Hand-over after the visit to the solar co-operative.

They want a pole-mounted dual-axis solar tracker: one post carrying a table of 15 solar modules that follows the sun in azimuth and tilt. It gives them more energy from poor, narrow plots. They expect 300 trackers a year.

What is already fixed:
- Modules are theirs: 2094 x 1038 x 35 mm, 23.5 kg, held by the frame's inward bottom lip, 15 mm wide and 2 mm thick. We deliver with one fitted; they add fourteen. The frames must be earthed through the tracker.
- Foundations are poured: eight M24 rods on a 360 mm circle, cables coming up in the middle.
- Supply is 230 V, 50 Hz, at most 2 A per tracker.

What it must do:
- Tilt from flat to at least 50 degrees, and turn at least 105 degrees either side of south.
- Point within 2 degrees of the sun inside that range.
- Survive a 24 m/s gust in any position with all modules on.
- Lay itself flat within 12 minutes when the wind rises, and also when the mains fail.
- Keep every part of the table 400 mm or more above the ground, as sheep graze there.
- Let a failed motor be changed with the table in place and unpropped.
- Travel on their truck, with a 6.2 m bed, and weigh at most 900 kg with one module, for its crane.
- Stand in an open field in rain and dust. Controls to IP54, and locked, as a footpath passes.

The maker is a mid-sized machinery and steelwork firm with its own presses, lathes, saws, mills and welding bays. Within reach are moulders of plastics and rubber, die casters and foundries, forges, extruders, tube benders, metal spinners, gear cutters, platers, galvanisers, printing bureaus and electronics assemblers.

**Design reasoning**

**What the wind does to 33 square metres**

Five rows of three modules make a table 6.32 m wide and 5.36 m long, with 32.6 m2 of glass. The brief asks for 24 m/s; I size for 27, which adds 27% to the load. Face-on, that is 0.5 x 1.225 x 27² x 1.2 x 32.6 = 17.5 kN. A gust is never centred, so I put it a tenth of the table's length or width off the middle.

At 60 degrees of tilt this gives three cases:
- Yaw about the post: 17.5 x sin 60° x 0.63 = 9.6 kN m.
- Tilt about the hinge: 17.5 x (0.536 + 0.045) = 10.2 kN m, as the table's middle lies 45 mm below the hinge, and about 1.5 more from the table's weight.
- Overturning at the azimuth bearing, 1.29 m below the hinge: 15.2 x 1.29 + 10.2 = 30 kN m.

Weight matters less than wind, and holding matters more than moving.

**Turning the head through more than half a circle**

A screw actuator on a crank is the cheap way to turn a mast. It passes dead centre before 180 degrees, and the brief wants 210. A pinion on a toothed ring turns far enough but runs backwards under wind. It would need a brake, and one inside the motor would leave with the motor.

So the head stands on a slewing ring driven by a worm. A module of 4 on a 52 mm pitch diameter gives a lead angle of 4.4 degrees, which locks itself. The wind's yaw puts 9.6 / 0.136 = 70 kN on the teeth. An hourglass worm wraps the ring and spreads this over five of them; two 33108 taper bearings take it along the worm.

The head must also turn in any wind up to the 11 m/s that calls the stow. At full tilt that takes 9.6 x (11 / 27)² = 1.6 kN m. A 660:1 gearmotor with 80 N m would give 1.2 kN m and stall at 9.5 m/s. Mine has 990:1 and 120 N m. With 26% efficiency in the worm and 200 N m lost to the seals, that leaves 120 x 68 x 0.26 - 200 = 1900 N m, at 0.15 degrees a second. The 20 mm shaft then sees 76 MPa of shear, and its key 12 kN on 2.5 x 34 mm, or 141 MPa, which C45 bears. The worm's thread turns the seals too, so it pushes with 120 x 68 x 0.26 / 0.136 = 15,600 N, or 15.6 kN, far less than the 70 it holds.

Twenty 30 mm balls run on a 210 mm circle. The worst one carries about 4 x 30 / (0.21 x 20 x sin 45°) = 40 kN. I estimate 3600 MPa of contact pressure against the 4200 that ISO 76 allows, still to be tested. The balls go in through a radial hole, shut by a pinned plug.

**Tilting on a long lever**

A second worm ring at the hinge would be tidy. Even at 24 m/s it would see about 9.5 kN m at a tooth radius of 136 mm, or 70 kN. It could hold that, but to stow it must also turn against it, and a drive like the azimuth one gives only about 1.9 kN m, at 0.15 degrees a second. Geared down far enough for 9.5 kN m, it would take about half an hour over the 60 degrees, and the brief allows 12 minutes. An actuator pinned 865 mm out on the middle rafter keeps a lever of 669 mm at full tilt, where it needs 14 kN, and 17.5 kN at my 27 m/s.

The screw is Tr20 x 4. With 22 N m from the gearmotor, a 68:28 gear pair and 25% efficiency, it pushes 22 x 2.43 x 2π / 0.004 x 0.25 = 21 kN. Its lead angle of 4 degrees locks it too. The nut runs as a piston in the tube, along a key.

**Hinge height, post and crossbeam**

The hinge lies at 2770 mm. At 60 degrees the rails' lower ends then hang 480 mm above the base.

The post is S355 tube, 200 x 10. At its foot it bends with 15.2 x 2.75 + 10.2 = 52 kN m; over 270 cm³ that is 193 MPa. Welded frames stiffen its two large holes.

The crossbeam is 80 x 80 x 8. Braces hold it up, but nothing props it against sideways push. If the three hinges share evenly, an outer one passes 15.2 / 3 + 9.6 / 3.36 = 7.9 kN. At 1.575 m from the mast's bolts, over 44 cm³, that is about 280 MPa of 355. It is the member I watch most. Fitted bolts in reamed sleeves keep its joints from slipping.

**A table that fits the truck**

Purlins as wide as the table would be 6.32 m, too long for a 6.2 m bed. Mine are 5520 mm and the modules overhang them by 400 mm a side. Three rafters carry four purlins, and these carry six rails of 40 mm tube, 5450 long. Each rafter is spliced once. Its short end carries one purlin only, so the wall there drops from 4 to 2.5 mm.

Sixty toothed clips hold the modules by their lips. The teeth bite through the anodising, so the clamps also earth the frames.

**Going flat without mains**

Both motors run on 24 V and never together, so the mains see 1.1 A. A cup anemometer on a pendulum stays upright at every tilt and calls the stow at 11 m/s. From 60 degrees the rod travels 826 mm at 1.42 mm/s: 9.7 minutes. On battery that is 8.2 A for 9.7 minutes, or 1.3 of 3.3 Ah.

**How 300 a year are made**

- Posts, mast, brackets and rafters are sawn sections and laser-cut plates, welded, then galvanised. Closed tubes have drain holes and plates have windows for the zinc. The flanges that seat the slewing drive are faced after welding.
- The slewing housing is sand-cast in ductile iron, with 1.5 degrees of draft and stock on the machined faces.
- Rings, worm and gears are 42CrMo4. The worm's thread is cut by a tool that swings about the ring's axis while the worm turns, which is slow but bearable at this number.
- Clips and their straps reach 18,000 a year each, enough for progressive dies.
- Ball spacers and wind cups are moulded.
- The control box and its door are folded sheet.

Gearmotors, bearings, lined bushes, seals, switches, U-bolts, rail-mounted electrics and the battery are bought.

**Order of assembly**

The slewing drive and actuator are built on the bench. On site the post goes up, then drive and spool. The crossbeam slides through the mast's ears on the ground and both are lifted on. Hinge brackets, braces and actuator bracket follow, then rafters, actuator, purlins, rails and module. Anemometer, control box and cables come last.

**Check against the brief**

- Modules and foundation: the fit is met, with clamps for 15, and eight 26 mm holes on 360. The foundation's strength isn't shown: the worst rod is pulled with 4 x 52 / (8 x 0.36) = 72 kN. The co-operative must tell us the rods' grade and the moment the concrete was designed for.
- Earthing of the frames: to be tested at the clips' teeth.
- Supply: met, 1.1 A of the 2 allowed.
- Travel: met, 0 to 60 degrees of tilt for the 50 asked, and 120 degrees each way between limit switches for the 105 asked.
- Pointing within 2 degrees: to be tested. With a step every 5 minutes the sun moves 1.25 degrees, and worm backlash adds 0.1. In wind, the azimuth drive's 1900 N m lasts at full tilt to 27 x √(1.9 / 9.6) = 12 m/s. From 11 m/s the table goes flat and no longer follows the sun; stowing needs only the tilt axis.
- Gust of 24 m/s: to be tested. The figures above hold at 27, but the crossbeam's share of load, the balls' pressure and the lead screw need a load test. At full tilt 829 mm of the screw's 15.4 mm core stand free. They buckle at about 17 kN if the nut can tilt in the tube and at 33 kN if it can't. The 17.5 kN above is a pull; wind from behind pushes with about 13 kN.
- Flat in 12 minutes: met on mains, 9.7 minutes. Missed for now when the mains fail. The battery suffices, but on the controller board the mains-good line and three sensor-supply monitors stop at their dividers and don't reach the processor. They must be connected before boards are ordered.
- Ground clearance: met, 480 mm against 400.
- Motor change: met. Worm and screw hold the table, and the azimuth motor's adapter stays on to hold the worm's bearing. The tilt motor is unscrewed from inside the opened gear case, once its pinion is drawn; the screw stays in its bearings.
- Truck: met, longest piece 5520 mm.
- Mass: estimated at about 800 kg with one module, against the crane's 900, to be weighed.
- IP54: to be tested. Lock: met, a keyed cam lock. Outside the box, the seals of both drives need a rain and dust test too.

There is no hand drive, so a dead motor leaves its axis where it stopped until the motor is replaced. With the tilt motor dead, the table can't go flat when the wind rises. That stays open: either the lead screw gets a hand drive, or the co-operative must agree to do without.

design.py (build123d, millimetres) builds the pieces and their assembly, and ends with product, the parts list, where each made piece names the folder of its shop programs. Its other words: bodies: what moves as one, the first standing still; joins: how the copies of a body hold; joints: a tree, each at 0 in the pose drawn; after: joints that move first; holds_by: the pair that keeps a setting, or hand, or load; stops: copies that meet at the end of a range; loops: pins that close a linkage; couples: gears, screws, belts and cables; followers: pushed along until they touch; order: each copy with the way it comes from, and how far; show: about six seconds of the product at work; stands: false if it is held, hung or bolted down; mounted: what a wall, door or bench holds; carries: the load of its use; yearly: how many are made in a year; spec: the ratings, loads, sizes and flows of such a product; drives: what moves each axis; tools: tool points with their payload; harnesses: wires and cables with their ends, holds and runs, cut to length. Part 1 of 6:

FILE: design.py
"""Pole-mounted dual-axis solar tracker for 15 modules: worm slewing drive, screw actuator, controller, anemometer."""

from contextlib import contextmanager
from math import acos, asin, atan2, cos, degrees, hypot, pi, radians, sin, tan

from build123d import *


TILT, TILT_MAX = 50, 60
BASE_TURN, AZIMUTH_STOP = 8, 124  # the limit switches trip 4 degrees before the stop

# Post
POST_D, POST_WALL = 200, 10
BASE_D, BASE_T, BASE_BORE = 440, 20, 150
EDGE_BREAK = 0.5  # on the rims of the post's two flanges and of the drive's top plate
ANCHORS, ANCHOR_CIRCLE, ANCHOR_HOLE = 8, 360, 26  # for M24 anchor rods
ELECTRODE_Y = 135  # an M10 bolt takes the lead of the site's earth electrode
GUSSET_W, GUSSET_H, GUSSET_T = 105, 255, 10
FLANGE_D, FLANGE_T, FLANGE_CIRCLE, FLANGE_BOLTS = 300, 20, 256, 12
DRIVE_Z = 1420
POST_L = DRIVE_Z - FLANGE_T - BASE_T
CABLE_BORE, GROMMET_D = 100, 32
POST_GROMMET_Z, POST_GROMMET_ANGLES = 1355, (135, 240)
POST_SLEEVE = (16, 2.5)  # smooth tubes keep the cables off the control box's bolts: outside and wall
ENTRY_COLLAR, HAND_FRAME, COLLAR_R = (80, 8, 26), (120, 10, 40), POST_D / 2 + 6  # rings welded into the two large holes: outside, wall, length
HAND_Z, HAND_ANGLE, HAND_TAP, HAND_COVER_T, HAND_GASKET_T = 1170, 55, (5, 14), 3, 2  # the hand hole
POST_EARTH_Z = (HAND_Z - 20, HAND_Z + 20)  # two earth bosses face it

# Slewing drive; heights are from the housing's underside
HOUSING_D, HOUSING_H, HOUSING_WALL, HOUSING_FLOOR = 320, 111, 13, 30
CAST_DRAFT, CAST_FILLET, CAST_STOCK, HOUSING_BORE, PILOT_D, PILOT_H = 1.5, 5, 4, 80, CABLE_BORE - 0.1, 4
HOUSING_BEVEL = 2  # cast round the foot, so that facing leaves no square edge
RACE_Z, RACE_D, BALL_D, BALLS, BALL_PLAY, ARCH_R = 60, 210, 30, 20, 0.06, 15.5  # for 45 kN m of overturning, 1.5 times the wind's
ARCH_SHIFT = (ARCH_R - (BALL_D + BALL_PLAY) / 2) * cos(radians(45))
SPACER_D, SPACER_BORE, SPACER_L = BALL_D - 3, 12, 5  # they leave the whole row 8 of slack
ROW_PUSH = 0.22  # each side of the row gives so much of a half pitch to the last ball
SPACER_R = RACE_D / 2 * cos(pi / BALLS)
INNER_D, INNER_Z, INNER_H, INNER_CIRCLE, INNER_PLACES = RACE_D - 1, 34, 60, 144, 12
RING_BORE, RING_Z, RING_FACE, RING_TOP, RING_NECK = RACE_D + 1, 36, 48, 116, 260
NECK_FILLET = 0.8  # at the shoulders of hardened pieces
SEAT_PRESS, CUP_PRESS = 0.014, 0.05  # bearing seats: m5 on shafts, R7 in aluminium
RING_CIRCLE, RING_BOLTS, RING_TAP, PLATE_TAP = 236, 16, (12, 22), (6, 11)  # taps: thread and depth
PLUG_D, PLUG_L, PLUG_PLAY, INNER_SEAL_Z = BALL_D + 1, 47, 0.04, 87
PLUG_ANGLE, PLUG_RELIEF = 270, 0.3  # the plug lies at noon, when the grid is flattest, and deeper than a ball sinks in
PLUG_PIN_R, PLUG_PIN_D, PLUG_PIN_L, PIN_PRESS = 65, 6, 55, 0.02
RIM_SEAL, RIM_GROOVE, RIM_LIP_T, RIM_LIP_PRESS = (300, 317), (4, 4), 1.5, 0.3  # axial lip seal: bore and lip; its groove, wide and deep
INNER_SEAL, CAP_SEAL, MOTOR_SEAL = (205, 3.5), (71, 2), (50, 2)  # O-rings, bore and cord
CAP_GROOVE, FACE_GROOVE = (2.7, 1.6), (2.7, 1.5)  # their grooves, wide and deep
INNER_GROOVE_R, INNER_GROOVE_DEPTH = 2.5, 1.9  # round-bottomed in the hardened ring
WORM_MODULE, RING_TEETH, WORM_PITCH_D, WORM_BACKLASH, WORM_PRESSURE = 4, 68, 52, 0.25, 25
LEAD_ANGLE = degrees(asin(WORM_MODULE / WORM_PITCH_D))
RING_PITCH_D = WORM_MODULE * RING_TEETH / cos(radians(LEAD_ANGLE))
WORM_Y = (RING_PITCH_D + WORM_PITCH_D) / 2
WORM_D, WORM_THREAD_L, WORM_TURNS, WORM_NECK_D, WORM_SHOULDER, WORM_END = 64, 72, 6, 48, 75, 108
WORM_THROAT_R, WORM_TIP_PLAY = WORM_PITCH_D / 2 + WORM_MODULE, 0.1
WORM_WAIST_R = WORM_Y - WORM_THROAT_R
WORM_WAIST = (WORM_WAIST_R ** 2 - (WORM_Y - WORM_D / 2) ** 2) ** 0.5
WORM_TAPER, WORM_SOCKET, WORM_KEYWAY = 5, 46, 43
WORM_BEARING = (40, 75, 26, 26, 20.5)  # ISO 355 33108, for the wind's 70 kN along the worm: bore, outside, width, cone, cup
WORM_SHIM = (60, 75, 0.5)  # DIN 988; its thickness is picked to take up the worm's end play
BARREL_D, BARREL_W, BARREL_END, BARREL_BORE, BARREL_PAD, BARREL_CORNER = 90, 96, 110, WORM_BEARING[1], 30, 10
MESH_WINDOW, BARREL_FILLET, BARREL_ROOT, BARREL_LEAD_IN, BARREL_FACE = (154, 48), 2.5, 62, 1.5, BARREL_W + 5
CAP_T, CAP_SCREWS, CAP_RECESS, CAP_TAP = 14, 70, 64, (10, 18)
MOTOR_FLANGE, MOTOR_SCREWS = (46, 8), (32, 80)  # the azimuth motor's flange, wide and thick, is screwed on from outside
CAP_SPIGOT = BARREL_END - WORM_SHOULDER - WORM_BEARING[2] - WORM_SHIM[2]
TOP_PLATE_T = 12
HORN_ANGLE, HORN_W, HORN_R, HORN_FOOT, SECTOR_R = -120, 40, (152, 164, 182), 30, 171  # a sector of the top plate meets a horn of the housing: its root, face and back
SWITCH_ANGLES, SWITCH_R, SWITCH_FLAT, SWITCH_SHELF = (-96, -143), 182, 162.5, 95
SWITCH_SCREW_Z, SWITCH_W, SWITCH_T, SWITCH_HOLE, SWITCH_PAD = (45, 75), 20, 2, 12.3, (28, 56, 5)
SWITCH_TIE_Z, SWITCH_TIE_HOLES = 10, (4, 8)  # for a cable tie, size and pitch
SWITCH_REACH, SWITCH_DROP = SWITCH_R - SWITCH_FLAT + 11, SWITCH_SHELF - SWITCH_TIE_Z + 7
FLAG_ANGLES, FLAG_W, FLAG_T, FLAG_SCREW_R = (28, 93), 22, 4, (144, 156)
FLANGE_TAP, SWITCH_TAP, FLAG_TAP = (16, 20.5), (5, 10), (5, 7.5)  # blind, so that none passes the drive's seals by
NIPPLE_ANGLE, NIPPLE_Z, NIPPLE_SEAT = 195, 15, (14, 3.5)
GREASE_R, GREASE_MAIN, GREASE_WAY = INNER_CIRCLE / 2, 7, 5  # the way from a nipple to the balls
GREASE_RUN = HOUSING_D / 2 - GREASE_R
DRAIN_ANGLE, DRAIN_Z, DRAIN_SEAT, BORE_BEVEL = 15, 38.5, (26, 3.5), 3

# Gearmotors: body and length; pilot, shaft, its length and the middle of its key
AZIMUTH_MOTOR, TILT_MOTOR = (72, 240), (63, 150)
AZIMUTH_PILOT, AZIMUTH_SHAFT = 40, (20, 60, 38)
TILT_PILOT, TILT_SHAFT, MOTOR_CIRCLE = 28, (14, 44, 32), 40
# Keys to DIN 6885 A: width, length, depth in the shaft and in the hub
WORM_KEY, GEAR_KEY, PINION_KEY = (6, 40, 3.5, 3.4), (6, 28, 3.5, 2.9), (5, 20, 3, 2.4)
KEYWAY_PLAY, KEYWAY_R, WORM_KEYWAY_R = 0.06, 0.5, 1.1  # hubs D10; the worm's is spark-eroded, with rounder corners

# Spool and mast
SPOOL_Z = DRIVE_Z + RING_TOP + TOP_PLATE_T
SPOOL_FLANGE_D, SPOOL_FLANGE_T, SPOOL_D, SPOOL_WALL, SPOOL_H = 268, 22, 160, 8, 80
SPOOL_RIBS, SPOOL_RIB_W, SPOOL_PLATE_T = 8, 46, 20
FOOT_W, FOOT_T, FOOT_BOLT_X, FOOT_BOLT_Y = 240, 15, (-95, -25, 25, 95), 99  # the washers lie clear of the mast's weld
FOOT_Z = SPOOL_Z + SPOOL_FLANGE_T + SPOOL_H + SPOOL_PLATE_T
MAST_Z = FOOT_Z + FOOT_T
MAST_W, MAST_WALL = 150, 6
MAST_GUSSET_W, MAST_GUSSET_H, MAST_GUSSET_T, MAST_GUSSET_X = 34, 60, 6, (-50, 0, 50)
MAST_GROMMETS, STRING_GLAND = ((0, 2545), (25, 2505)), (-25, 2505)  # x and z in the mast's back
GLAND_THREAD, CONDUIT_BORE, CONDUIT_D = 25, 13, 18  # an M25 gland grips the conduit of the modules' string

# Crossbeam, braces and hinges
BEAM_W, BEAM_WALL, BEAM_L, BEAM_Z, BEAM_BOLT_X = 80, 8, 3620, 2630, 105
SEAT_L, SEAT_W, SEAT_T, SEAT_VENT = 260, 170, 12, 30
SEAT_Z = BEAM_Z - BEAM_W / 2 - SEAT_T
HINGE_Z = 2770
EAR_T, EAR_BEND, EAR_FLANGE, EAR_SHOULDER, EAR_R = 6, 8, 36, 160, 45
EAR_NOTCH = (BEAM_W + 6, BEAM_W + 6)  # room for zinc and for the beam's bow
BRACE_H, BRACE_W, BRACE_WALL, BRACE_END = 60, 40, 3, 30
BRACE_LOW, BRACE_HIGH = (125, 1732), (1675, 2510)
BRACE_SLEEVE, BEAM_SLEEVE = (25, 3.5), (25, 4.5)  # tubes round the bolts, outside and wall
FIT_D, FIT_SHANK, FIT_L = 17, 93, 120  # DIN 609 M16: fitted bolts in reamed sleeves and seats take the wind's yaw without slip
BRACE_L = hypot(BRACE_HIGH[0] - BRACE_LOW[0], BRACE_HIGH[1] - BRACE_LOW[1])
BRACE_ANGLE = degrees(atan2(BRACE_HIGH[1] - BRACE_LOW[1], BRACE_HIGH[0] - BRACE_LOW[0]))
BRACE_SHIM = (18, 25, 1.5)  # DIN 988, picked to fill what zinc and weld pull leave of the forks
LUG_T, LUG_GAP = 8, BRACE_W + 2 * BRACE_SHIM[2]
BLOCK_W, BLOCK_L, HINGE_PIN_D, PIN_PLAY, EAR_PLAY = 50, 70, 25, 0.08, 0.4
PIN_HEAD_H, PIN_RELIEF, BUSH_LEAD_IN = 10, 3.15, 0.8
HINGE_BUSH = (HINGE_PIN_D, 32, 30, 45, 3.5)  # bore, outside, length, collar, its thickness
EAR_GAP = BLOCK_L + 2 * HINGE_BUSH[4] + 1
HINGE_GRIP = EAR_GAP + 2 * EAR_T
HINGE_PIN = (HINGE_PIN_D, HINGE_GRIP, 16, 32)  # shank, grip, thread, across flats

# Grid: x along the hinge, y up the slope, z toward the sun
GRID_SHIFT = -45
RAFTER_W, RAFTER_H, RAFTER_WALL, RAFTER_L, RAFTER_X = 70, 120, 4, 3700, 1680
SPLICE_Y, SPLICE_W, SPLICE_H, SPLICE_T, SPLICE_BOLTS = 965, 150, 130, 10, (112, 80)
LONG_RAFTER_L = RAFTER_L / 2 + SPLICE_Y - SPLICE_T
SHORT_RAFTER_L, SHORT_RAFTER_WALL = RAFTER_L / 2 - SPLICE_Y - SPLICE_T, 2.5  # it carries one purlin only
PURLIN_W, PURLIN_WALL, PURLIN_L, PURLIN_Y = 70, 3, 5520, (-1775, -672, 672, 1775)
PURLIN_SEAT, PURLIN_BOLTS, PLATE_CORNER = (140, 115, 6), (110, 81), 6
RAIL_D, RAIL_WALL, RAIL_L, RAIL_PAIR, COLUMN_PITCH = 40, 2.5, 5450, 1280, 2010
RAIL_X = [column * COLUMN_PITCH + side * RAIL_PAIR / 2 for column in (-1, 0, 1) for side in (-1, 1)]
RAIL_PLATE, RAIL_BOLTS, RAIL_HOLE_END = (74, 105, 4), (RAIL_D + 8, 80), 25
RAFTER_Z = BLOCK_W / 2 + RAFTER_H / 2
PURLIN_Z = RAFTER_Z + RAFTER_H / 2 + PURLIN_SEAT[2] + PURLIN_W / 2
RAIL_Z = PURLIN_Z + PURLIN_W / 2 + RAIL_PLATE[2] + RAIL_D / 2
LEVEL_Y, LEVEL_SCREWS = 440, 56

# Module and its clamps
MODULE_L, MODULE_W, MODULE_H, MODULE_X, ROWS, ROW_PITCH = 2094, 1038, 35, -2115, 5, 1080
FRAME_FACE, FRAME_LIP, FRAME_T, LAMINATE_Z = 12, 15, 2, 28  # lip
BACKSHEET_T, CELL_T, GLASS_T = 1, 0.4, 3.6  # each with its encapsulant
LAMINATE_TOP = LAMINATE_Z + BACKSHEET_T + CELL_T + GLASS_T
SEAL_EDGE, SEAL_BED = 2, 0.6  # silicone round the laminate
CELL_W, CELL_CORNER, CELL_PITCH, CELL_COUNT = 162, 13, (170, 166), (12, 6)
CLIP_W, CLIP_T, CLIP_HEEL, CLIP_FLAT, CLIP_TOE, CLIP_ANGLE = 70, 5, 11, 13, 12, 15
CLIP_JOGGLE, CLIP_DROOP = FRAME_T + 0.5, 5  # the toe slants down to less than the frame's lip, and so squeezes it
CLIP_TEETH, CLIP_TOOTH, CLIP_BITE = 6, 4, 0.03  # its points pierce the anodising and earth the frame
CLIP_CORNER = CLIP_FLAT + 1.5 * CLIP_T * tan(radians(CLIP_ANGLE / 2))
CLIP_CREST = Pos(0, CLIP_CORNER + CLIP_JOGGLE / tan(radians(CLIP_ANGLE)), CLIP_T / 2 + CLIP_JOGGLE) * Rot(-CLIP_DROOP, 0, 0)
CLAMP_LEGS, CLAMP_Y, STRAP_L, STRAP_W = 47, 478, 64, 26
STRAP_T, STRAP_END, STRAP_SEAT, STRAP_H, STRAP_CREST = 2.5, 11, 16, 23, 40  # a channel; its flanges' height at the ends, under the rail and beside it
CLIP_SLOT_L, CLIP_SLOTS = 10.5, CLAMP_LEGS - 3.5

# U-bolts: thread, legs apart, inside length, and the bend radius of the square ones
PURLIN_HOOP, RAIL_HOOP, MODULE_HOOP = (10, PURLIN_BOLTS[1], 95, 10), (8, RAIL_BOLTS[0], 132), (6, CLAMP_LEGS, 72, 6)

# Actuator bracket
PAD_L, PAD_H, PAD_T, BRACKET_FOOT_T, PAD_BOLT_X, STRUT_Z = 240, 80, 15, 25, 97, 2005
ARM_W, ARM_H, ARM_WALL, ARM_Z, ARM_END = 120, 60, 4, 2400, 760
ARM_Y = MAST_W / 2 + PAD_T + BRACKET_FOOT_T
STRUT_W, STRUT_WALL, STRUT_ANGLE = 45, 3, 32
WEEP_D, ARM_WEEP, STRUT_WEEPS = 10, (80, 10), (-5, 20)  # holes underneath, at the shut ends, let out zinc and then water
STRUT_L = (ARM_Z - ARM_H / 2 - STRUT_Z) / sin(radians(STRUT_ANGLE))
FORK_T, FORK_R, FORK_LAP = 15, 38, 130
TRUNNION_Y, TRUNNION_Z, TRUNNION_D = 850, 2380, 20
TRUNNION_BUSH, TRUNNION_FLANGE, TRUNNION_CIRCLE = (TRUNNION_D, 23, 15), 49, 36
LEVER, LEVER_DROP, ROD_PIN_D, ROD_EAR_R, ROD_EAR_GAP = 865, 15, 20, 50, 36
ROD_GRIP = ROD_EAR_GAP + 2 * LUG_T
ROD_PIN = (ROD_PIN_D, ROD_GRIP, 12, 30)


def actuator_at(tilt):
    """Distance between the actuator's pins, and its lean toward the mast."""
    y = LEVER * cos(radians(tilt)) + LEVER_DROP * sin(radians(tilt)) - TRUNNION_Y
    z = LEVER * sin(radians(tilt)) - LEVER_DROP * cos(radians(tilt)) + HINGE_Z - TRUNNION_Z
    return hypot(y, z), degrees(atan2(-y, z))


# Actuator; heights run along the rod from the trunnion
REACH, LEAN = actuator_at(TILT)
TUBE_D, TUBE_WALL, TUBE_Z, TUBE_TOP = 75, 4, -915, 277
SPIGOT_D = TUBE_D - 2 * TUBE_WALL - 0.3
TUBE_SCREW_Z = (TUBE_Z + 19, TUBE_TOP - 14)
TUBE_SEAL, TUBE_GROOVE, TUBE_SEAL_Z, TUBE_LEAD_IN = (62, 2.5), (3.15, 1.85), (TUBE_Z + 35, TUBE_TOP - 25), (1, 3)
TUBE_RELIEF, SPIGOT_STEP_D = (29, 19), SPIGOT_D + 2 * TUBE_LEAD_IN[0]  # the ends are wider so far in, and the seals pass clear of the cross holes
CLAMP_W, CLAMP_L, CLAMP_H, CLAMP_GAP, CLAMP_SCREWS = 119, 116, 90, 2, (96, 56)
CLAMP_EAR, CLAMP_BACK, CLAMP_FILLET, CLAMP_BEVEL = 25, 72, 3, 12
CLAMP_SEAT = (CLAMP_H + 0.2, 1)  # a waist in the tube, long and deep; its shoulders take the thrust
CASE_Z, CASE_H, CASE_TOP, CASE_WALL, CASE_R, CASE_LOBE_R = TUBE_Z - 5, 61, 8, 11, 65, 38
GASKET_T, COVER_T, CASE_SEAL, VENT_HOLE = 1, 3, (66, 2), 12.3
GEAR_MODULE, GEAR_TEETH, PINION_TEETH, GEAR_FACE, GEAR_HUB, GEAR_BACKLASH = 1.5, 68, 28, 16, 20, 0.06
MOTOR_Y = GEAR_MODULE * (GEAR_TEETH + PINION_TEETH) / 2
CASE_FLANK = degrees(asin((CASE_R - CASE_LOBE_R) / MOTOR_Y))
GEAR_HUB_D, PINION_HUB_D, PINION_HUB = 34, 28, 9
SCREW_BEARING = (20, 42, 15, 15, 12)  # ISO 355 32004 X
THRUST_H, THRUST_SPAN, THRUST_PILOT, THRUST_CIRCLE = 58, 47, 46, 56
THRUST_SPIGOT, THRUST_TAP, TUBE_TAP, COVER_TAP, COLLAR_TAP = 3, (6, 14), (8, 11), (4, 10), (8, 19)
TUBE_SCREW_HOLE, CASE_BEVEL, SCREW_KEY_Z = 8.4, 2, -(GEAR_HUB + GEAR_FACE) / 2
SCREW_D, SCREW_PITCH, STROKE = 20, 4, 831  # ISO 2904 Tr20 x 4
SCREW_CORE, SCREW_COLLAR, SCREW_TAIL, TAIL_THREAD, TAIL_CORE = 15.4, 26, 60, 16, 13
NUT_THREAD, NUT_PISTON, NUT_HUB_D, NUT_CAM_Y, NUT_RAMP = 45, 25, 37, 21.3, 10
NUT_NOTCH, NUT_LIFT = 18, 2.2
NUT_KEY_W, NUT_KEY_H, NUT_KEY_ANGLE, NUT_KEY_PLAY = 12, 8, 45, 0.3  # a bar along the tube keeps the nut from turning
NUT_KEY_Z, NUT_KEY_SCREW_Z = (-860, -4), range(-845, -50, 113)  # the screws end below the trunnion clamp
NUT_KEY_R, NUT_KEYWAY_R = ((TUBE_D / 2 - TUBE_WALL) ** 2 - NUT_KEY_W ** 2 / 4) ** 0.5, 24.5  # its back, and the floor of its slot
LIMIT_LEAD, PLUNGER_OUT, PLUNGER_TRAVEL = 8, 3.5, 3  # the switches trip some 4 before the nut meets its stops
ROD_D, ROD_WALL, ROD_L, ROD_THREAD, EYE_THREAD = 30, 4, 1125, 25, 24
ROD_GROUND = ROD_D - 0.07  # f7 with its chrome
ROD_FLATS, ROD_FLAT_L = 27, 12  # for a spanner; they stay outside the wiper
EYE_NECK, EYE_W, EYE_D = 30, 35, 40
ROD_LOCK_Z, SET_SCREW_L = 14, 6  # the rod is screwed home in the nut, where a set screw bites into its thread
JAM_NUT, EYE_OUT = (EYE_THREAD, 36, 12), ROD_EAR_R + 15  # the eye is turned into line with the trunnions, then locked
EYE_BUSH, GUIDE_BUSH, WIPER = (ROD_PIN_D, 23, 30), (ROD_D + 0.02, 34, 40), (ROD_GROUND, 40, 6)  # bushes to ISO 3547, as fitted
GUIDE_SPIGOT, GUIDE_HEAD = 40, 15
NUT_BELOW_PIN = EYE_OUT + ROD_L + NUT_THREAD
NUT_Z, NUT_HOME = REACH - NUT_BELOW_PIN, CASE_Z + THRUST_H
SCREW_TOP = NUT_HOME + STROKE + NUT_THREAD
COLLAR_H = 14
NUT_NIPPLE_Z, NUT_NIPPLE_L, NUT_POCKET = NUT_HOME + 16, 3.5, (12, 2)  # with the grid flat, this nipple feeds the nut's thread
THRUST_NIPPLE_SEAT, NIPPLE_WINDOW = (14, 2), 16  # a second one, in a window of the tube, feeds bearings and gears
STRIP_X, STRIP_Y, STRIP_W, STRIP_T, STRIP_SEAT, STRIP_LEAD_IN = 3.2, 27.8, 10, 3, 8, 3
SLOT_X, SLOT_Y, SLOT_W = STRIP_X + STRIP_T / 2, (STRIP_Y - STRIP_W / 2, TUBE_D / 2), STRIP_T + 0.2
STRIP_Z = NUT_HOME - STRIP_SEAT
STRIP_L = TUBE_TOP - GUIDE_SPIGOT + STRIP_SEAT - STRIP_Z - 0.5
LIMIT_Z = (NUT_HOME + LIMIT_LEAD, NUT_HOME + STROKE + NUT_PISTON - LIMIT_LEAD)
LIMIT_SCREW_Y, LIMIT_SCREW_Z = STRIP_Y + 2, (0.25, 9.75)

# Anemometer
STUB_D, STUB_IN, STUB_OUT, STUB_PIVOT, STUB_FLAT = 34.5, 60, 150, 130, 15
PENDULUM_D, PENDULUM_L, PENDULUM_UP, PENDULUM_X = 30, 325, 45, 39.5
PIVOT_D, PIVOT_L, PIVOT_BUSH_D, PIVOT_TAP, SHELF_TAP = 10, 40, 14, (8, 16), (6, 17)
PIVOT_BORE, PIVOT_PRESS = 10.2, 0.09  # the bush's bore closes by its press
SHELF_T, SHELF_REACH = 5, 30
VANE_D, VANE_H, VANE_FOOT_D, VANE_FOOT_T, VANE_SCREWS = 25, 105, 45, 4, 35
CUP_BEARING, CUP_BEARING_Z, MAGNET_R, MAGNET_Z = (5, 16, 5), (66, 96), 4, 58  # 625
VANE_ROOM, VANE_SHOULDER_D, SHAFT_FOOT = (19, 63), 14, (14, 4)
CIRCLIP_Z, CIRCLIP_GROOVE = CUP_BEARING_Z[1] + CUP_BEARING[2], (16.8, 1.1)  # DIN 472
CUP_SPACER_L = CUP_BEARING_Z[1] - CUP_BEARING_Z[0] - CUP_BEARING[2]
HUB_D, HUB_H, HUB_ARM_Z, HUB_SKIRT = 30, 14, 8, VANE_H - CIRCLIP_Z
HUB_WALL, HUB_BOSS_D, HUB_GAP, GLUE_PLAY, MAGNET, CUP_SEAT_PRESS = 1.5, 8, 1.5, 0.1, (4, 2), 0.007
CUP_D, CUP_WALL, CUP_R, CUP_ARM_D, CUP_ARM_ROOT, CUP_RIM, CUP_TURN = 40, 1.5, 70, 5, 6, 3, -36

# Control box: x to the right as one faces the door, y up, z out from its back
BOX_W, BOX_H, BOX_DEPTH, BOX_Z = 280, 400, 116, 885
BOX_T, BOX_BEND, BOX_LIP, DOOR_DEPTH, DOOR_INSET, DOOR_LIP, DOOR_FOAM = 1.5, 1.5, 18, 24, 7, 10, 4
BOX_EDGE, DOOR_W, DOOR_H = BOX_T + BOX_BEND, BOX_W - 2 * DOOR_INSET, BOX_H - 2 * DOOR_INSET
DOOR_GAP, DOOR_RELIEF = 0.65 * DOOR_FOAM, DOOR_LIP + 1
LOCK_GRIP = DOOR_DEPTH + DOOR_GAP + BOX_T
DOOR_Z = BOX_DEPTH + DOOR_GAP + DOOR_DEPTH
HANGER_W, HANGER_H, HANGER_T, HANGER_Y, HANGER_BOLT_Y = 260, 85, 12, 78, 140
RIB_W, RIB_L, RIB_Y = 10, 40, 45  # two ribs seat each hanger on the round post
RIB_X = (RIB_W * (POST_D - RIB_W)) ** 0.5 + RIB_W / 2
TAB_W, TAB_T = 55, 8
BOX_SCREWS, PLATE_SPACER, PLATE = (200, 180), 10, (240, 360, 2)
PLATE_Z = BOX_T + PLATE_SPACER
PLATE_FACE = PLATE_Z + PLATE[2]
ENTRY_D, ENTRY_Y, ENTRY_CIRCLE = 63, 25, 38
DIN_Y, DIN_L, DIN_SCREWS, DIN_H = 118, 236, 200, 7.5  # EN 60715 hat rail 35 x 7.5
BOARD, BOARD_X, BOARD_Y, BOARD_HOLES, STANDOFF_H = (160, 100, 1.6), 10, -125, (75, 90), 10
BOARD_CORNER, SOCKET_ROW = 2, 35
BOARD_SOCKETS = {"supply": (-73, -21.5), "tilt": (-60, SOCKET_ROW), "azimuth": (-30.5, SOCKET_ROW), "limits": (-8, SOCKET_ROW), "east": (9, SOCKET_ROW),
                 "west": (24, SOCKET_ROW), "wind": (41, SOCKET_ROW), "level": (62, SOCKET_ROW), "antenna": (70, -25)}  # J1 to J9
EARTH_STUD, DOOR_STUD, LOCK_X, DOOR_HINGE_Y, DOOR_HINGE_OUT = (-72, -20), (-80, -150), 106, 130, 7.5
KNUCKLE_R, KNUCKLE_L, DOG_H = 6.5, 35, 10  # weld-on hinges, whose dogs stop the door with its battery
ROOF_STUD, LOCK_HOLE, STANDOFF_D, SEAM_GAP = (55, 30), 22.3, 4.2, 0.2
STOP_HOLE, ANTENNA_HOLE, GLAND_HOLE = 22.5, 12.3, 16.3  # IEC 60947-5-1 22 mm hole, gland holes M12 and M16
FITTING_Z, STOP_Y, ANTENNA_X, BREATHER_X, BLANK_X = 52, 10, 20, 110, (25, 55)

# Devices on the hat rail: width, height, shoulder and nose, then the upper and the lower terminals
DEVICES = {"Fuse holder": ((17.5, 84, 44, 62), [0], [0]), "Backup module": ((40, 125, 96, 116), [-13.5, 4.5, 13.5], [-13.5, -4.5, 4.5, 13.5]),
           "Power supply": ((50, 125, 96, 116), [-4.5, 4.5], [-15, -5, 15]),
           "Surge protector": ((36, 84, 44, 62), [-9, 9], [-12, 0, 12]), "Circuit breaker": ((36, 84, 44, 62), [-9, 9], [-9, 9]),
           "Earth terminal": ((8, 60, 30, 40), [0], [0])}
DEVICE_ROW = ["Fuse holder", "Backup module", "Power supply", "Earth terminal", "Surge protector", "Circuit breaker", *["Earth terminal"] * 3]
NOSE_H, TERMINAL_Z, TERMINAL_MOUTH = 45, 18, (6, 7, 12)
BOOKS, BOOK_NOSE_H, BOOK_GAP = ("Backup module", "Power supply"), 85, 6  # these are wired at their fronts, and have air between them
BATTERY, BATTERY_AT, BATTERY_FLANGE, BATTERY_STUDS = (145, 112, 32), (22, -110), (185, 3), (167, 80)  # on the inside of the door

# Wiring. The cable entry's ways, from its middle and then anticlockwise, with their cables' diameters
ENTRY_WAYS = {"east": 4.3, "level": 5.3, "mains": 7.1, "earth": 4.8, "tilt": 8, "azimuth": 6.7, "limits": 4.8, "west": 4.3, "wind": 4.8}
ENTRY_T, POST_BUNDLE, MAST_BUNDLE, MOTOR_SOCKET, TILT_LEAD_X, LEVEL_LEAD = 6, 7, 12, 8, -15, (-30, 11, 14)
TIE_MOUNTS, TIE_MOUNT = [(x, y) for x in (-108, 108) for y in (40, -68)], (19, 4.5)
WALL_TIES, EARTH_TIE, DOOR_TIE = ((-1, 20, 88), (1, 135, 50)), (70, 38), (-100, -75)  # on the walls: side, y and z
MAINS_CLIP, P_CLIP_W, P_CLIP_T, P_CLIP_REACH = (70, 16), 9.5, 1.2, 10.5  # the mains cable's strain relief
P_CLIP_R, CLIP_SPACER = ENTRY_WAYS["mains"] / 2 + P_CLIP_T, (4.3, 10, 20)
GATHER_L = 45  # behind the cable entry, where the bundles begin
BAR_X, BAR_Y, BAR_L, BAR_W, BAR_H, BAR_T, BAR_FOOT, BAR_HOLES = 7, -36, 106, 14, 66, 1.5, 18, (4, 12, 8)  # holes: size, pitch, count
ARM_EARTH, BEAM_EARTH_X, RAFTER_EARTH_Y, BOSS_D, BOSS_H = (38, 330), 190, 230, 25, 12  # M6 bosses of the bonding wires
STUD_L, STUD_FLANGE, STUD_NUT_H, LUG_THICK = 16, (7.5, 1), 3.2, 1  # ISO 13918 PT
LUG_SEAT = STUD_FLANGE[1] + STUD_NUT_H
TIE_HOLE, ARM_TIES, PURLIN_TIES = 6.5, ((20, 190), (-35, 560)), (-220, -500, -780, -1100)
RAFTER_TIES, RAFTER_TIE_Z, TUBE_TIES, TUBE_TIE_ANGLE = range(285, 1700, 270), -35, range(-245, -790, -130), 130
TIE_ROWS = 16  # the string has ties of its own, this far to one side, the sensors' cables to the other
STRIP_TAPES, LEAD_WAY, LEAD_WAY_D = range(-790, -60, 120), (-5.5, 26.5), 6.6  # the limit switches' leads, and their way into the gear case
SOCKET_THREAD, SOCKET_H, SOCKET_ALONG, SOCKET_Z = 10, 15, 42, -15  # their socket, in the case's flat flank
JUNCTION_BOX, JUNCTION_X = (90, 115, 20), MODULE_L / 2 - 120

# Screws without a locknut go in with a locker that also seals their threads.
# The U-bolts squeeze thin tubes: their nuts get 3 N m over the locknut's own drag on the rails (M6 and M8), and 10 N m on the purlins (M10).
# Metric fasteners: pitch, clearance hole, across flats, head height, nut height, washer
PITCH = {2: 0.4, 3: 0.5, 4: 0.7, 5: 0.8, 6: 1, 8: 1.25, 10: 1.5, 12: 1.75, 16: 2}
FINE_PITCH = 1.5
CLEAR = {2: 2.2, 3: 3.2, 4: 4.5, 5: 5.5, 6: 6.6, 8: 9, 10: 11, 12: 13.5, 16: 17.5}
FLATS = {4: 7, 6: 10, 8: 13, 10: 16, 12: 18, 16: 24}
HEAD_H = {6: 4, 8: 5.3, 10: 6.4, 12: 7.5, 16: 10}
NUT_H = {6: 5.2, 8: 6.8, 10: 8.4, 12: 10.8, 16: 14.8}
WASHER = {6: (6.4, 12, 1.6), 8: (8.4, 16, 1.6), 10: (10.5, 20, 2), 12: (13, 24, 2.5), 16: (17, 30, 3)}
CAP_HEAD = {2: (3.8, 1.5), 3: (5.5, 2.5), 4: (7, 3), 5: (8.5, 4), 6: (10, 5), 8: (13, 6), 10: (16, 8), 16: (24, 14)}
SUNK_HEAD = 2.24  # ISO 10642, in diameters
BUTTON_HEAD = {4: (7.6, 2.5), 5: (9.5, 3), 8: (14, 5)}

# Frames of the modules
X, Y, Z = Vector(1, 0, 0), Vector(0, 1, 0), Vector(0, 0, 1)
BASE = Rot(0, 0, BASE_TURN)
DRIVE = BASE * Pos(0, 0, DRIVE_Z)
RING = Pos(0, 0, DRIVE_Z)
WORM = DRIVE * Plane((0, WORM_Y, RACE_Z), x_dir=-Y, z_dir=X).location
HINGE = Pos(0, 0, HINGE_Z) * Rot(TILT, 0, 0)
GRID = HINGE * Pos(0, GRID_SHIFT, 0)
ACTUATOR = Pos(0, TRUNNION_Y, TRUNNION_Z) * Rot(LEAN, 0, 0)
MODULE = GRID * Pos(MODULE_X, (ROWS - 1) / 2 * ROW_PITCH, RAIL_Z + RAIL_D / 2)
STUB = GRID * Pos(RAIL_X[2], RAIL_L / 2, RAIL_Z) * Rot(-90, 0, 0)
PENDULUM = Pos((STUB * Pos(PENDULUM_X, 0, STUB_PIVOT)).position)
VANE = PENDULUM * Pos(SHELF_REACH, 0, PENDULUM_UP + SHELF_T)
BOX = BASE * Plane((0, POST_D / 2 + HANGER_T, BOX_Z), x_dir=-X, z_dir=Y).location
FLIP, UPRIGHT, ALONG_X = Rot(180, 0, 0), Rot(90, 0, 0), Plane.YZ.location
ON, UNDER = (Align.CENTER, Align.CENTER, Align.MIN), (Align.CENTER, Align.CENTER, Align.MAX)


# ---------------------------------------------------------------- Patterns and features
def spot(x, y, z, way=Z):
    """A place on a face; its z points out of the face."""
    return Plane((x, y, z), z_dir=way).location


def tie_spot(x, y, z, out, along):
    """A place on a face whose y runs along the cable."""
    return Plane((x, y, z), x_dir=along.cross(out), z_dir=out).location


def around(circle, count, z=0, start=0):
    return [Rot(0, 0, start + 360 * k / count) * Pos(circle / 2, 0, z) for k in range(count)]


def corners(w, h, z=0):
    return [Pos(i * w / 2, j * h / 2, z) for i in (-1, 1) for j in (-1, 1)]


def radial(r, angle, z):
    return Rot(0, 0, angle) * Pos(r, 0, z) * ALONG_X


def within(frame, spots):
    return [frame * at for at in spots]


def flipped(spots):
    return [at * FLIP for at in spots]


def ring_bolts(z):
    return around(RING_CIRCLE, RING_BOLTS, z, 180 / RING_BOLTS)


def inner_screws(z):
    """The first place is left to the filling plug."""
    return around(INNER_CIRCLE, INNER_PLACES, z, PLUG_ANGLE)[1:]


def plug_pin(z):
    return around(2 * PLUG_PIN_R, 1, z, PLUG_ANGLE)


def flange_bolts(z):
    return around(FLANGE_CIRCLE, FLANGE_BOLTS, z)


def flag_screws(z):
    return [Rot(0, 0, a) * Pos(r, 0, z) for a in FLAG_ANGLES for r in FLAG_SCREW_R]


def foot_bolts(z):
    return [Pos(x, side * FOOT_BOLT_Y, z) for x in FOOT_BOLT_X for side in (-1, 1)]


def tube_screws(d, z):
    return [radial(d / 2, 45 + 90 * k, z) for k in range(4)]


def cover_screws(z):
    rows = ((0, CASE_R, (-5, 185, 242, 298)), (MOTOR_Y / 2, (CASE_R + CASE_LOBE_R) / 2, (CASE_FLANK, 180 - CASE_FLANK)), (MOTOR_Y, CASE_LOBE_R, (50, 130)))
    return [Pos(0, y) * Rot(0, 0, a) * Pos(r - CASE_WALL / 2, 0, z) for y, r, angles in rows for a in angles]


def thrust_screws(z):
    return around(THRUST_CIRCLE, 4, z, 45)


def board_holes(z):
    return [Pos(i * BOARD_HOLES[0], j * BOARD_HOLES[1] / 2, z) for i in (-1, 0, 1) for j in (-1, 1)]


def entry_ways(z):
    return dict(zip(ENTRY_WAYS, [Pos(0, 0, z), *around(ENTRY_CIRCLE, 8, z)]))


def drill(spots, d, depth):
    with Locations(*spots):
        Cylinder(d / 2, depth, align=UNDER, mode=Mode.SUBTRACT)


def drill_point(spots, d, depth):
    """The cone that a twist drill leaves under a hole of that depth."""
    with Locations(*[at * Pos(0, 0, -depth) for at in spots]):
        Cone(0, d / 2, 0.3 * d, align=UNDER, mode=Mode.SUBTRACT)


def tap(spots, d, depth):
    """Blind tapped holes, drilled two pitches deeper."""
    drill(spots, d, depth)
    drill(spots, round(d - PITCH[d], 1), depth + 2 * PITCH[d])


def jig_tap(spots, d, depth):
    """Blind tapped holes that end in a twist drill's cone."""
    tap(spots, d, depth)
    drill_point(spots, round(d - PITCH[d], 1), depth + 2 * PITCH[d])


def countersink(spots, d, depth=None):
    with Locations(*spots):
        CounterSinkHole(CLEAR[d] / 2, SUNK_HEAD * d / 2, depth, counter_sink_angle=90)


def lead_in(spots, d, size):
    """Chamfers the mouths of bores."""
    with Locations(*spots):
        Cone(d / 2 - size, d / 2 + size, 2 * size, align=UNDER, mode=Mode.SUBTRACT)


def face_groove(at, seal):
    wide, deep = FACE_GROOVE
    extrude(at * ring_section(sum(seal) + wide, sum(seal) - wide), -deep, mode=Mode.SUBTRACT)


def half_section(*points):
    """The (r, z) outline of a turned piece."""
    with BuildSketch(Plane.XZ) as outline:
        Polygon(*points, align=None)
    return outline.sketch


def ring_section(d, bore):
    with BuildSketch() as outline:
        Circle(d / 2)
        Circle(bore / 2, mode=Mode.SUBTRACT)
    return outline.sketch


def box_section(w, h, wall, plane=Plane.XY):
    """EN 10219 hollow section."""
    with BuildSketch(plane) as outline:
        RectangleRounded(w, h, 2 * wall)
        RectangleRounded(w - 2 * wall, h - 2 * wall, wall, mode=Mode.SUBTRACT)
    return outline.sketch


def hexagon(flats, z=0):
    with BuildSketch(Plane.XY.offset(z)) as outline:
        RegularPolygon(flats / 2, 6, major_radius=False)
    return outline.sketch


def lug_outline(r, *points):
    """A round end about the origin, with tangents to the first and last of the corners, which run anticlockwise."""
    touch = [Vector(r, 0).rotate(Axis.Z, degrees(atan2(y, x) + side * acos(r / hypot(x, y))))
             for (x, y), side in ((points[0], -1), (points[-1], 1))]
    with BuildSketch() as outline:
        with BuildLine():
            sides = Polyline(touch[0], *points, touch[1])
            TangentArc(touch[1], touch[0], tangent=sides % 1)
        make_face()
    return outline.sketch


def pear_outline(r, small_r, apart):
    """Two circles, the second on +y, and their tangents."""
    rise = (r - small_r) / apart
    run = (1 - rise ** 2) ** 0.5
    with BuildSketch() as outline:
        with BuildLine():
            big = ThreePointArc((-r * run, r * rise), (0, -r), (r * run, r * rise))
            small = ThreePointArc((small_r * run, apart + small_r * rise), (0, apart + small_r), (-small_r * run, apart + small_r * rise))
            Line(big @ 1, small @ 0)
            Line(small @ 1, big @ 0)
        make_face()
    return outline.sketch


def tooth_flanks(module, teeth, backlash, pressure, beyond=0):
    """Points on the two involute flanks of the tooth on +x, from the root to that far beyond the tip."""
    pitch_r = module * teeth / 2
    base_r, root_r, tip_r = pitch_r * cos(radians(pressure)), pitch_r - 1.25 * module, pitch_r + module + beyond

    def involute(r):
        angle = acos(min(base_r / r, 1))
        return tan(angle) - angle

    radii = [root_r + (tip_r - root_r) * k / 5 for k in range(6)]
    half = (pi * module / 2 - backlash) / (2 * pitch_r) + involute(pitch_r)
    return [[Vector(r, 0).rotate(Axis.Z, side * degrees(half - involute(r))) for r in radii] for side in (-1, 1)]


def gear_outline(module, teeth, backlash, pressure=20):
    """Involute teeth, the first one on +x."""
    up, down = tooth_flanks(module, teeth, backlash, pressure)
    with BuildLine() as tooth:
        Spline(*up)
        RadiusArc(up[-1], down[-1], -up[-1].length)
        Spline(*down[::-1])
        RadiusArc(down[0], up[0].rotate(Axis.Z, 360 / teeth), -up[0].length)
    with BuildSketch() as outline:
        add(Face(Wire([edge.rotate(Axis.Z, 360 * k / teeth) for k in range(teeth) for edge in tooth.edges()])))
    return outline.sketch


def key_seat(key, shaft_d, z):
    wide, long, deep, _ = key
    with BuildSketch(Plane.YZ.offset(shaft_d / 2 - deep)) as seat:
        with Locations((0, z)):
            SlotOverall(long, wide, rotation=90)
    extrude(seat.sketch, wide, mode=Mode.SUBTRACT)


def keyway_outline(key, bore, corner=KEYWAY_R):
    with BuildSketch() as outline:
        RectangleRounded(bore / 2 + key[3], key[0] + KEYWAY_PLAY, corner, align=(Align.MIN, Align.CENTER))
    return outline.sketch


def keyway(key, bore, z, length, corner=KEYWAY_R):
    extrude(Pos(0, 0, z) * keyway_outline(key, bore, corner), length, mode=Mode.SUBTRACT)


def channel_section(plane, w, depth, t, bend, lip=0):
    """Sheet bent to a U that stands on its back, with lips turned in if given."""
    high = depth if lip else 2 * depth
    with BuildSketch(plane) as outline:
        with Locations((0, high / 2)):
            RectangleRounded(w, high, bend + t)
            RectangleRounded(w - 2 * t, high - 2 * t, bend, mode=Mode.SUBTRACT)
        with Locations((0, depth - t if lip else depth)):
            Rectangle(w - 2 * lip, depth, align=(Align.CENTER, Align.MIN), mode=Mode.SUBTRACT)
    return outline.sketch


# ---------------------------------------------------------------- Post
def make_base_flange():
    with BuildPart() as p:
        extrude(ring_section(BASE_D, BASE_BORE), BASE_T)
        chamfer(p.edges().group_by(SortBy.LENGTH)[-1], EDGE_BREAK)
        drill(around(ANCHOR_CIRCLE, ANCHORS, BASE_T), ANCHOR_HOLE, BASE_T)
        drill([Pos(0, ELECTRODE_Y, BASE_T)], 10, BASE_T)
    return p.part


def post_holes(r=POST_D / 2):
    """Places of the box's bolts, of its cable entry, of the hand hole, and of the grommets for the azimuth motor and its switches."""
    return ([radial(r, 90, BOX_Z + side * HANGER_BOLT_Y - BASE_T) for side in (-1, 1)], [radial(r, 90, BOX_Z + ENTRY_Y - BASE_T)],
            [radial(r, HAND_ANGLE, HAND_Z - BASE_T)], [radial(r, a, POST_GROMMET_Z - BASE_T) for a in POST_GROMMET_ANGLES])


def make_post():
    bolts, entry, hand, grommets = post_holes()
    with BuildPart() as p:
        extrude(ring_section(POST_D, POST_D - 2 * POST_WALL), POST_L)
        drill(bolts, POST_SLEEVE[0], POST_D)
        drill(entry, ENTRY_COLLAR[0], ENTRY_COLLAR[2])
        drill(hand, HAND_FRAME[0], HAND_FRAME[2])
        drill(grommets, GROMMET_D, 2 * POST_WALL)
    return p.part


def make_post_sleeve():
    with BuildPart() as p:
        crush_sleeve(*POST_SLEEVE, POST_D)
    return p.part


def make_entry_collar():
    d, wall, length = ENTRY_COLLAR
    with BuildPart() as p:
        extrude(ring_section(d, d - 2 * wall), -length)
    return p.part


def hand_screws(z):
    return around(HAND_FRAME[0] - HAND_FRAME[1], 4, z, 45)


def hand_ring():
    return ring_section(HAND_FRAME[0], HAND_FRAME[0] - 2 * HAND_FRAME[1])


def make_hand_hole_frame():
    with BuildPart() as p:
        extrude(hand_ring(), -HAND_FRAME[2])
        jig_tap(hand_screws(0), *HAND_TAP)
    return p.part


def make_hand_hole_gasket():
    with BuildPart() as p:
        extrude(hand_ring(), HAND_GASKET_T)
        drill(hand_screws(HAND_GASKET_T), CLEAR[5], HAND_GASKET_T)
    return p.part


def make_hand_hole_cover():
    with BuildPart() as p:
        Cylinder(HAND_FRAME[0] / 2, HAND_COVER_T, align=ON)
        drill(hand_screws(HAND_COVER_T), CLEAR[5], HAND_COVER_T)
    return p.part


def make_base_gusset():
    with BuildPart() as p:
        with BuildSketch():  # the heel is cut back to clear the post's weld and drain the zinc
            Polygon((12, 0), (GUSSET_W, 0), (GUSSET_W, 12), (6, GUSSET_H), (0, GUSSET_H), (0, 12), align=None)
        extrude(amount=GUSSET_T)
    return p.part


def make_post_flange():
    with BuildPart() as p:
        extrude(ring_section(FLANGE_D, CABLE_BORE), FLANGE_T)
        chamfer(p.edges().group_by(SortBy.LENGTH)[-1], EDGE_BREAK)
        drill(flange_bolts(FLANGE_T), CLEAR[16], FLANGE_T)
    return p.part


# ---------------------------------------------------------------- Slewing drive
def cast_pad(left, right, high, corner, inner, outer):
    """A pad along x, drafted up and down from the parting at z = 0."""
    half, lean = high / 2, tan(radians(CAST_DRAFT))
    with BuildPart(mode=Mode.PRIVATE) as pad:
        with BuildSketch(Plane.YZ.offset(inner - 2)) as outline:
            Polygon((left, -half), (right, -half), (right + half * lean, 0), (right, half), (left, half), (left - half * lean, 0), align=None)
            fillet([v for v in outline.vertices() if abs(v.Y) > 1], corner)
        extrude(amount=outer - inner + 4)
        for side in (-1, 1):
            split(bisect_by=Plane((inner, 0, side * half), z_dir=(1, 0, -side * lean)))
            split(bisect_by=Plane((outer, 0, side * half), z_dir=(-1, 0, -side * lean)))
    return pad.part


def switch_pad(angle):
    wide, high, corner = SWITCH_PAD
    return Rot(0, 0, angle) * Pos(0, 0, RACE_Z) * cast_pad(-wide / 2, wide / 2, high, corner, HOUSING_D / 2 - HOUSING_WALL, SWITCH_FLAT + CAST_STOCK)


def stop_horn():
    """It rises past the rim, into the way of the top plate's sector."""
    root, _, back = HORN_R
    with BuildPart(mode=Mode.PRIVATE) as horn:
        with BuildSketch(Plane.XY.offset(RACE_Z)) as parting:
            with Locations(((root + back) / 2, 0)):
                RectangleRounded(back - root, HORN_W, CAST_FILLET)
        for end in (HORN_FOOT, RING_TOP + TOP_PLATE_T):
            extrude(parting.sketch, end - RACE_Z, taper=CAST_DRAFT)
    return Rot(0, 0, HORN_ANGLE) * horn.part

def housing_outside(stock=0):
    """Drum, worm barrel, pads and horn as cast, drafted from the worm's axis; stock lies on the drum's two faces."""
    r, lean = HOUSING_D / 2, tan(radians(CAST_DRAFT))
    low, high, inner, foot_r = -stock, HOUSING_H + stock, BARREL_END - BARREL_PAD, r - (RACE_Z - HOUSING_BEVEL) * lean
    end = Pos(0, WORM_Y, RACE_Z) * cast_pad(-BARREL_ROOT, BARREL_W / 2, BARREL_W, BARREL_CORNER, inner, BARREL_END + CAST_STOCK)

    def in_corner(at):
        on_drum = abs(hypot(at.X, at.Y) - r + abs(at.Z - RACE_Z) * lean) < 0.01 and min(abs(at.Z - z) for z in (HOUSING_BEVEL, RACE_Z, high)) > 0.01
        return on_drum or abs(hypot(at.Y - WORM_Y, at.Z - RACE_Z) - BARREL_D / 2) < 0.01

    with BuildPart(mode=Mode.PRIVATE) as p:
        revolve(half_section((0, low), (foot_r - HOUSING_BEVEL - stock, low), (foot_r, HOUSING_BEVEL), (r, RACE_Z),
                             (r - (high - RACE_Z) * lean, high), (0, high)), Axis.Z)
        with BuildSketch(Plane((0, WORM_Y, RACE_Z), x_dir=Y, z_dir=X)):
            Circle(BARREL_D / 2)
        extrude(amount=inner + 1, both=True)
        add([end, mirror(end, Plane.YZ, mode=Mode.PRIVATE), *map(switch_pad, SWITCH_ANGLES), stop_horn()])
        fillet([e for e in p.edges() if e.geom_type != GeomType.LINE and in_corner(e @ 0.5)], BARREL_FILLET)
    return p.part


def mesh_window(mode):
    """The cored opening through which the worm meets the ring."""
    with BuildSketch(Plane.XZ.offset(-WORM_Y)) as window:
        with Locations((0, RACE_Z)):
            RectangleRounded(*MESH_WINDOW, CAST_FILLET)
    extrude(window.sketch, BARREL_W / 2, mode=mode)


def housing_room(seat, low=0, high=HOUSING_H):
    """Half section of the bore and of the room for the rings."""
    lean = tan(radians(CAST_DRAFT))
    foot, mouth = (HOUSING_D / 2 - HOUSING_WALL + (z - HOUSING_H) * lean for z in (HOUSING_FLOOR, high))
    with BuildSketch(Plane.XZ) as room:
        Polygon((0, low), (seat[0][0], low), *seat, (INNER_D / 2 + 6, HOUSING_FLOOR), (foot, HOUSING_FLOOR), (mouth, high), (0, high), align=None)
        fillet(room.vertices().sort_by_distance((foot, HOUSING_FLOOR, 0))[0], CAST_FILLET)
    return room.sketch


def barrel_ends():
    return [Plane((0, WORM_Y, RACE_Z), x_dir=Y, z_dir=X).location * turn * Pos(0, 0, BARREL_END) for turn in (Pos(), FLIP)]


def make_slew_housing():
    ends, top, nipples = barrel_ends(), INNER_Z + PILOT_H, nipple_spots()
    with BuildPart() as p:
        add(housing_outside())
        revolve(housing_room([(HOUSING_BORE / 2, top), (PILOT_D / 2, top), (PILOT_D / 2, INNER_Z), (INNER_D / 2, INNER_Z)]), Axis.Z, mode=Mode.SUBTRACT)
        mesh_window(Mode.SUBTRACT)
        lead_in([Pos(0, 0, top), FLIP], HOUSING_BORE, BORE_BEVEL)  # the cables turn in this bore
        # The rim is faced as far as the horn, and grooved for its seal
        drill([spot(0, 0, HOUSING_H, -Z)], 2 * HORN_R[1], HOUSING_H)
        extrude(Pos(0, 0, HOUSING_H) * ring_section(RIM_SEAL[0] + 2 * RIM_GROOVE[0], RIM_SEAL[0]), -RIM_GROOVE[1], mode=Mode.SUBTRACT)
        # Worm barrel: faces, one bore for both bearings, and the caps' screws
        with Locations(*ends):
            Box(BARREL_FACE, 2 * RACE_Z, 2 * CAST_STOCK, align=ON, mode=Mode.SUBTRACT)
        drill(ends, BARREL_BORE, BARREL_END)
        lead_in(ends, BARREL_BORE, BARREL_LEAD_IN)
        tap([at for end in ends for at in within(end, corners(CAP_SCREWS, CAP_SCREWS))], *CAP_TAP)
        tap(flipped(flange_bolts(0)), *FLANGE_TAP)
        drill(inner_screws(INNER_Z), 16, INNER_Z)
        # Pads of the switch brackets
        with Locations(*[radial(SWITCH_FLAT, a, RACE_Z) for a in SWITCH_ANGLES]):
            Box(2 * SWITCH_PAD[0], 2 * RACE_Z, 2 * CAST_STOCK, align=ON, mode=Mode.SUBTRACT)
        tap([radial(SWITCH_FLAT, a, z) for a in SWITCH_ANGLES for z in SWITCH_SCREW_Z], *SWITCH_TAP)
        # One nipple feeds the balls through floor and inner ring, the other the worm
        drill(nipples, 8, HOUSING_WALL + 3)
        drill([at * Pos(0, 0, NIPPLE_SEAT[1]) for at in nipples], *NIPPLE_SEAT)
        for cut in (drill, drill_point):
            cut(nipples[:1], GREASE_MAIN, GREASE_RUN)
        drill(grease_riser(INNER_Z), GREASE_WAY, INNER_Z - NIPPLE_Z)
        # A drain plug lets condensate off the floor
        drill([drain_spot()], 16, HOUSING_WALL + CAST_FILLET)
        drill([drain_spot() * Pos(0, 0, DRAIN_SEAT[1])], *DRAIN_SEAT)
    return p.part


def drain_spot():
    return radial(HOUSING_D / 2 - DRAIN_SEAT[1], DRAIN_ANGLE, DRAIN_Z)


def nipple_spots():
    return [radial(HOUSING_D / 2 - NIPPLE_SEAT[1], NIPPLE_ANGLE, NIPPLE_Z), radial(WORM_Y + BARREL_D / 2 - NIPPLE_SEAT[1], 90, RACE_Z)]


def grease_riser(z):
    return around(2 * GREASE_R, 1, z, NIPPLE_ANGLE)


def raceway(frame, side):
    """Two arcs that touch the balls at 45 degrees; side is 1 in the outer ring and -1 in the inner."""
    with BuildSketch(Plane.XZ) as arch:
        for up, mode in ((1, Mode.ADD), (-1, Mode.INTERSECT)):
            with Locations((side * ARCH_SHIFT - RACE_D / 2, up * ARCH_SHIFT)):
                Circle(ARCH_R, mode=mode)
    revolve(frame * arch.sketch, Axis(frame), mode=Mode.SUBTRACT)


def turned_groove(r, z, wide, deep):
    """(r, z) of a square groove in an outside, upward."""
    return [(r, z - wide / 2), (r - deep, z - wide / 2), (r - deep, z + wide / 2), (r, z + wide / 2)]


def inner_ring_wall(r, side):
    """(r, z) of its outside (1) or its bore (-1), upward."""
    return [(r - side, 0), (r, 1), (r, INNER_H - 1), (r - side, INNER_H)]


def make_inner_ring():
    r, race = INNER_D / 2, RACE_Z - INNER_Z
    with BuildPart() as p:
        revolve(half_section(*inner_ring_wall(r, 1), *inner_ring_wall(CABLE_BORE / 2, -1)[::-1]), Axis.Z)
        with Locations((0, 0, INNER_SEAL_Z - INNER_Z)):
            Torus(r - INNER_GROOVE_DEPTH + INNER_GROOVE_R, INNER_GROOVE_R, mode=Mode.SUBTRACT)
        raceway(Pos(0, 0, race), -1)
        drill(inner_screws(INNER_H), CLEAR[16], INNER_H)
        drill([radial(r, PLUG_ANGLE, race)], PLUG_D, r)
        drill(plug_pin(INNER_H), PLUG_PIN_D - PIN_PRESS, INNER_H)
        for cut in (drill, drill_point):
            cut(flipped(grease_riser(0)), GREASE_MAIN, race + GREASE_WAY)
        drill([radial(r, NIPPLE_ANGLE, race)], GREASE_WAY, r - GREASE_R)
    return p.part


def make_filling_plug():
    """Shuts the hole that the balls go in by; its share of the raceway is relieved, as it stays soft."""
    with BuildPart() as p:
        Cylinder((PLUG_D - PLUG_PLAY) / 2, PLUG_L, align=ON)
        chamfer(p.edges().sort_by(Axis.Z)[-1], 0.5)
        raceway(Pos(0, 0, -CABLE_BORE / 2 - PLUG_RELIEF) * UPRIGHT, -1)
        drill([radial(PLUG_D / 2, 90, PLUG_PIN_R - CABLE_BORE / 2)], PLUG_PIN_D, PLUG_D)
    return p.part
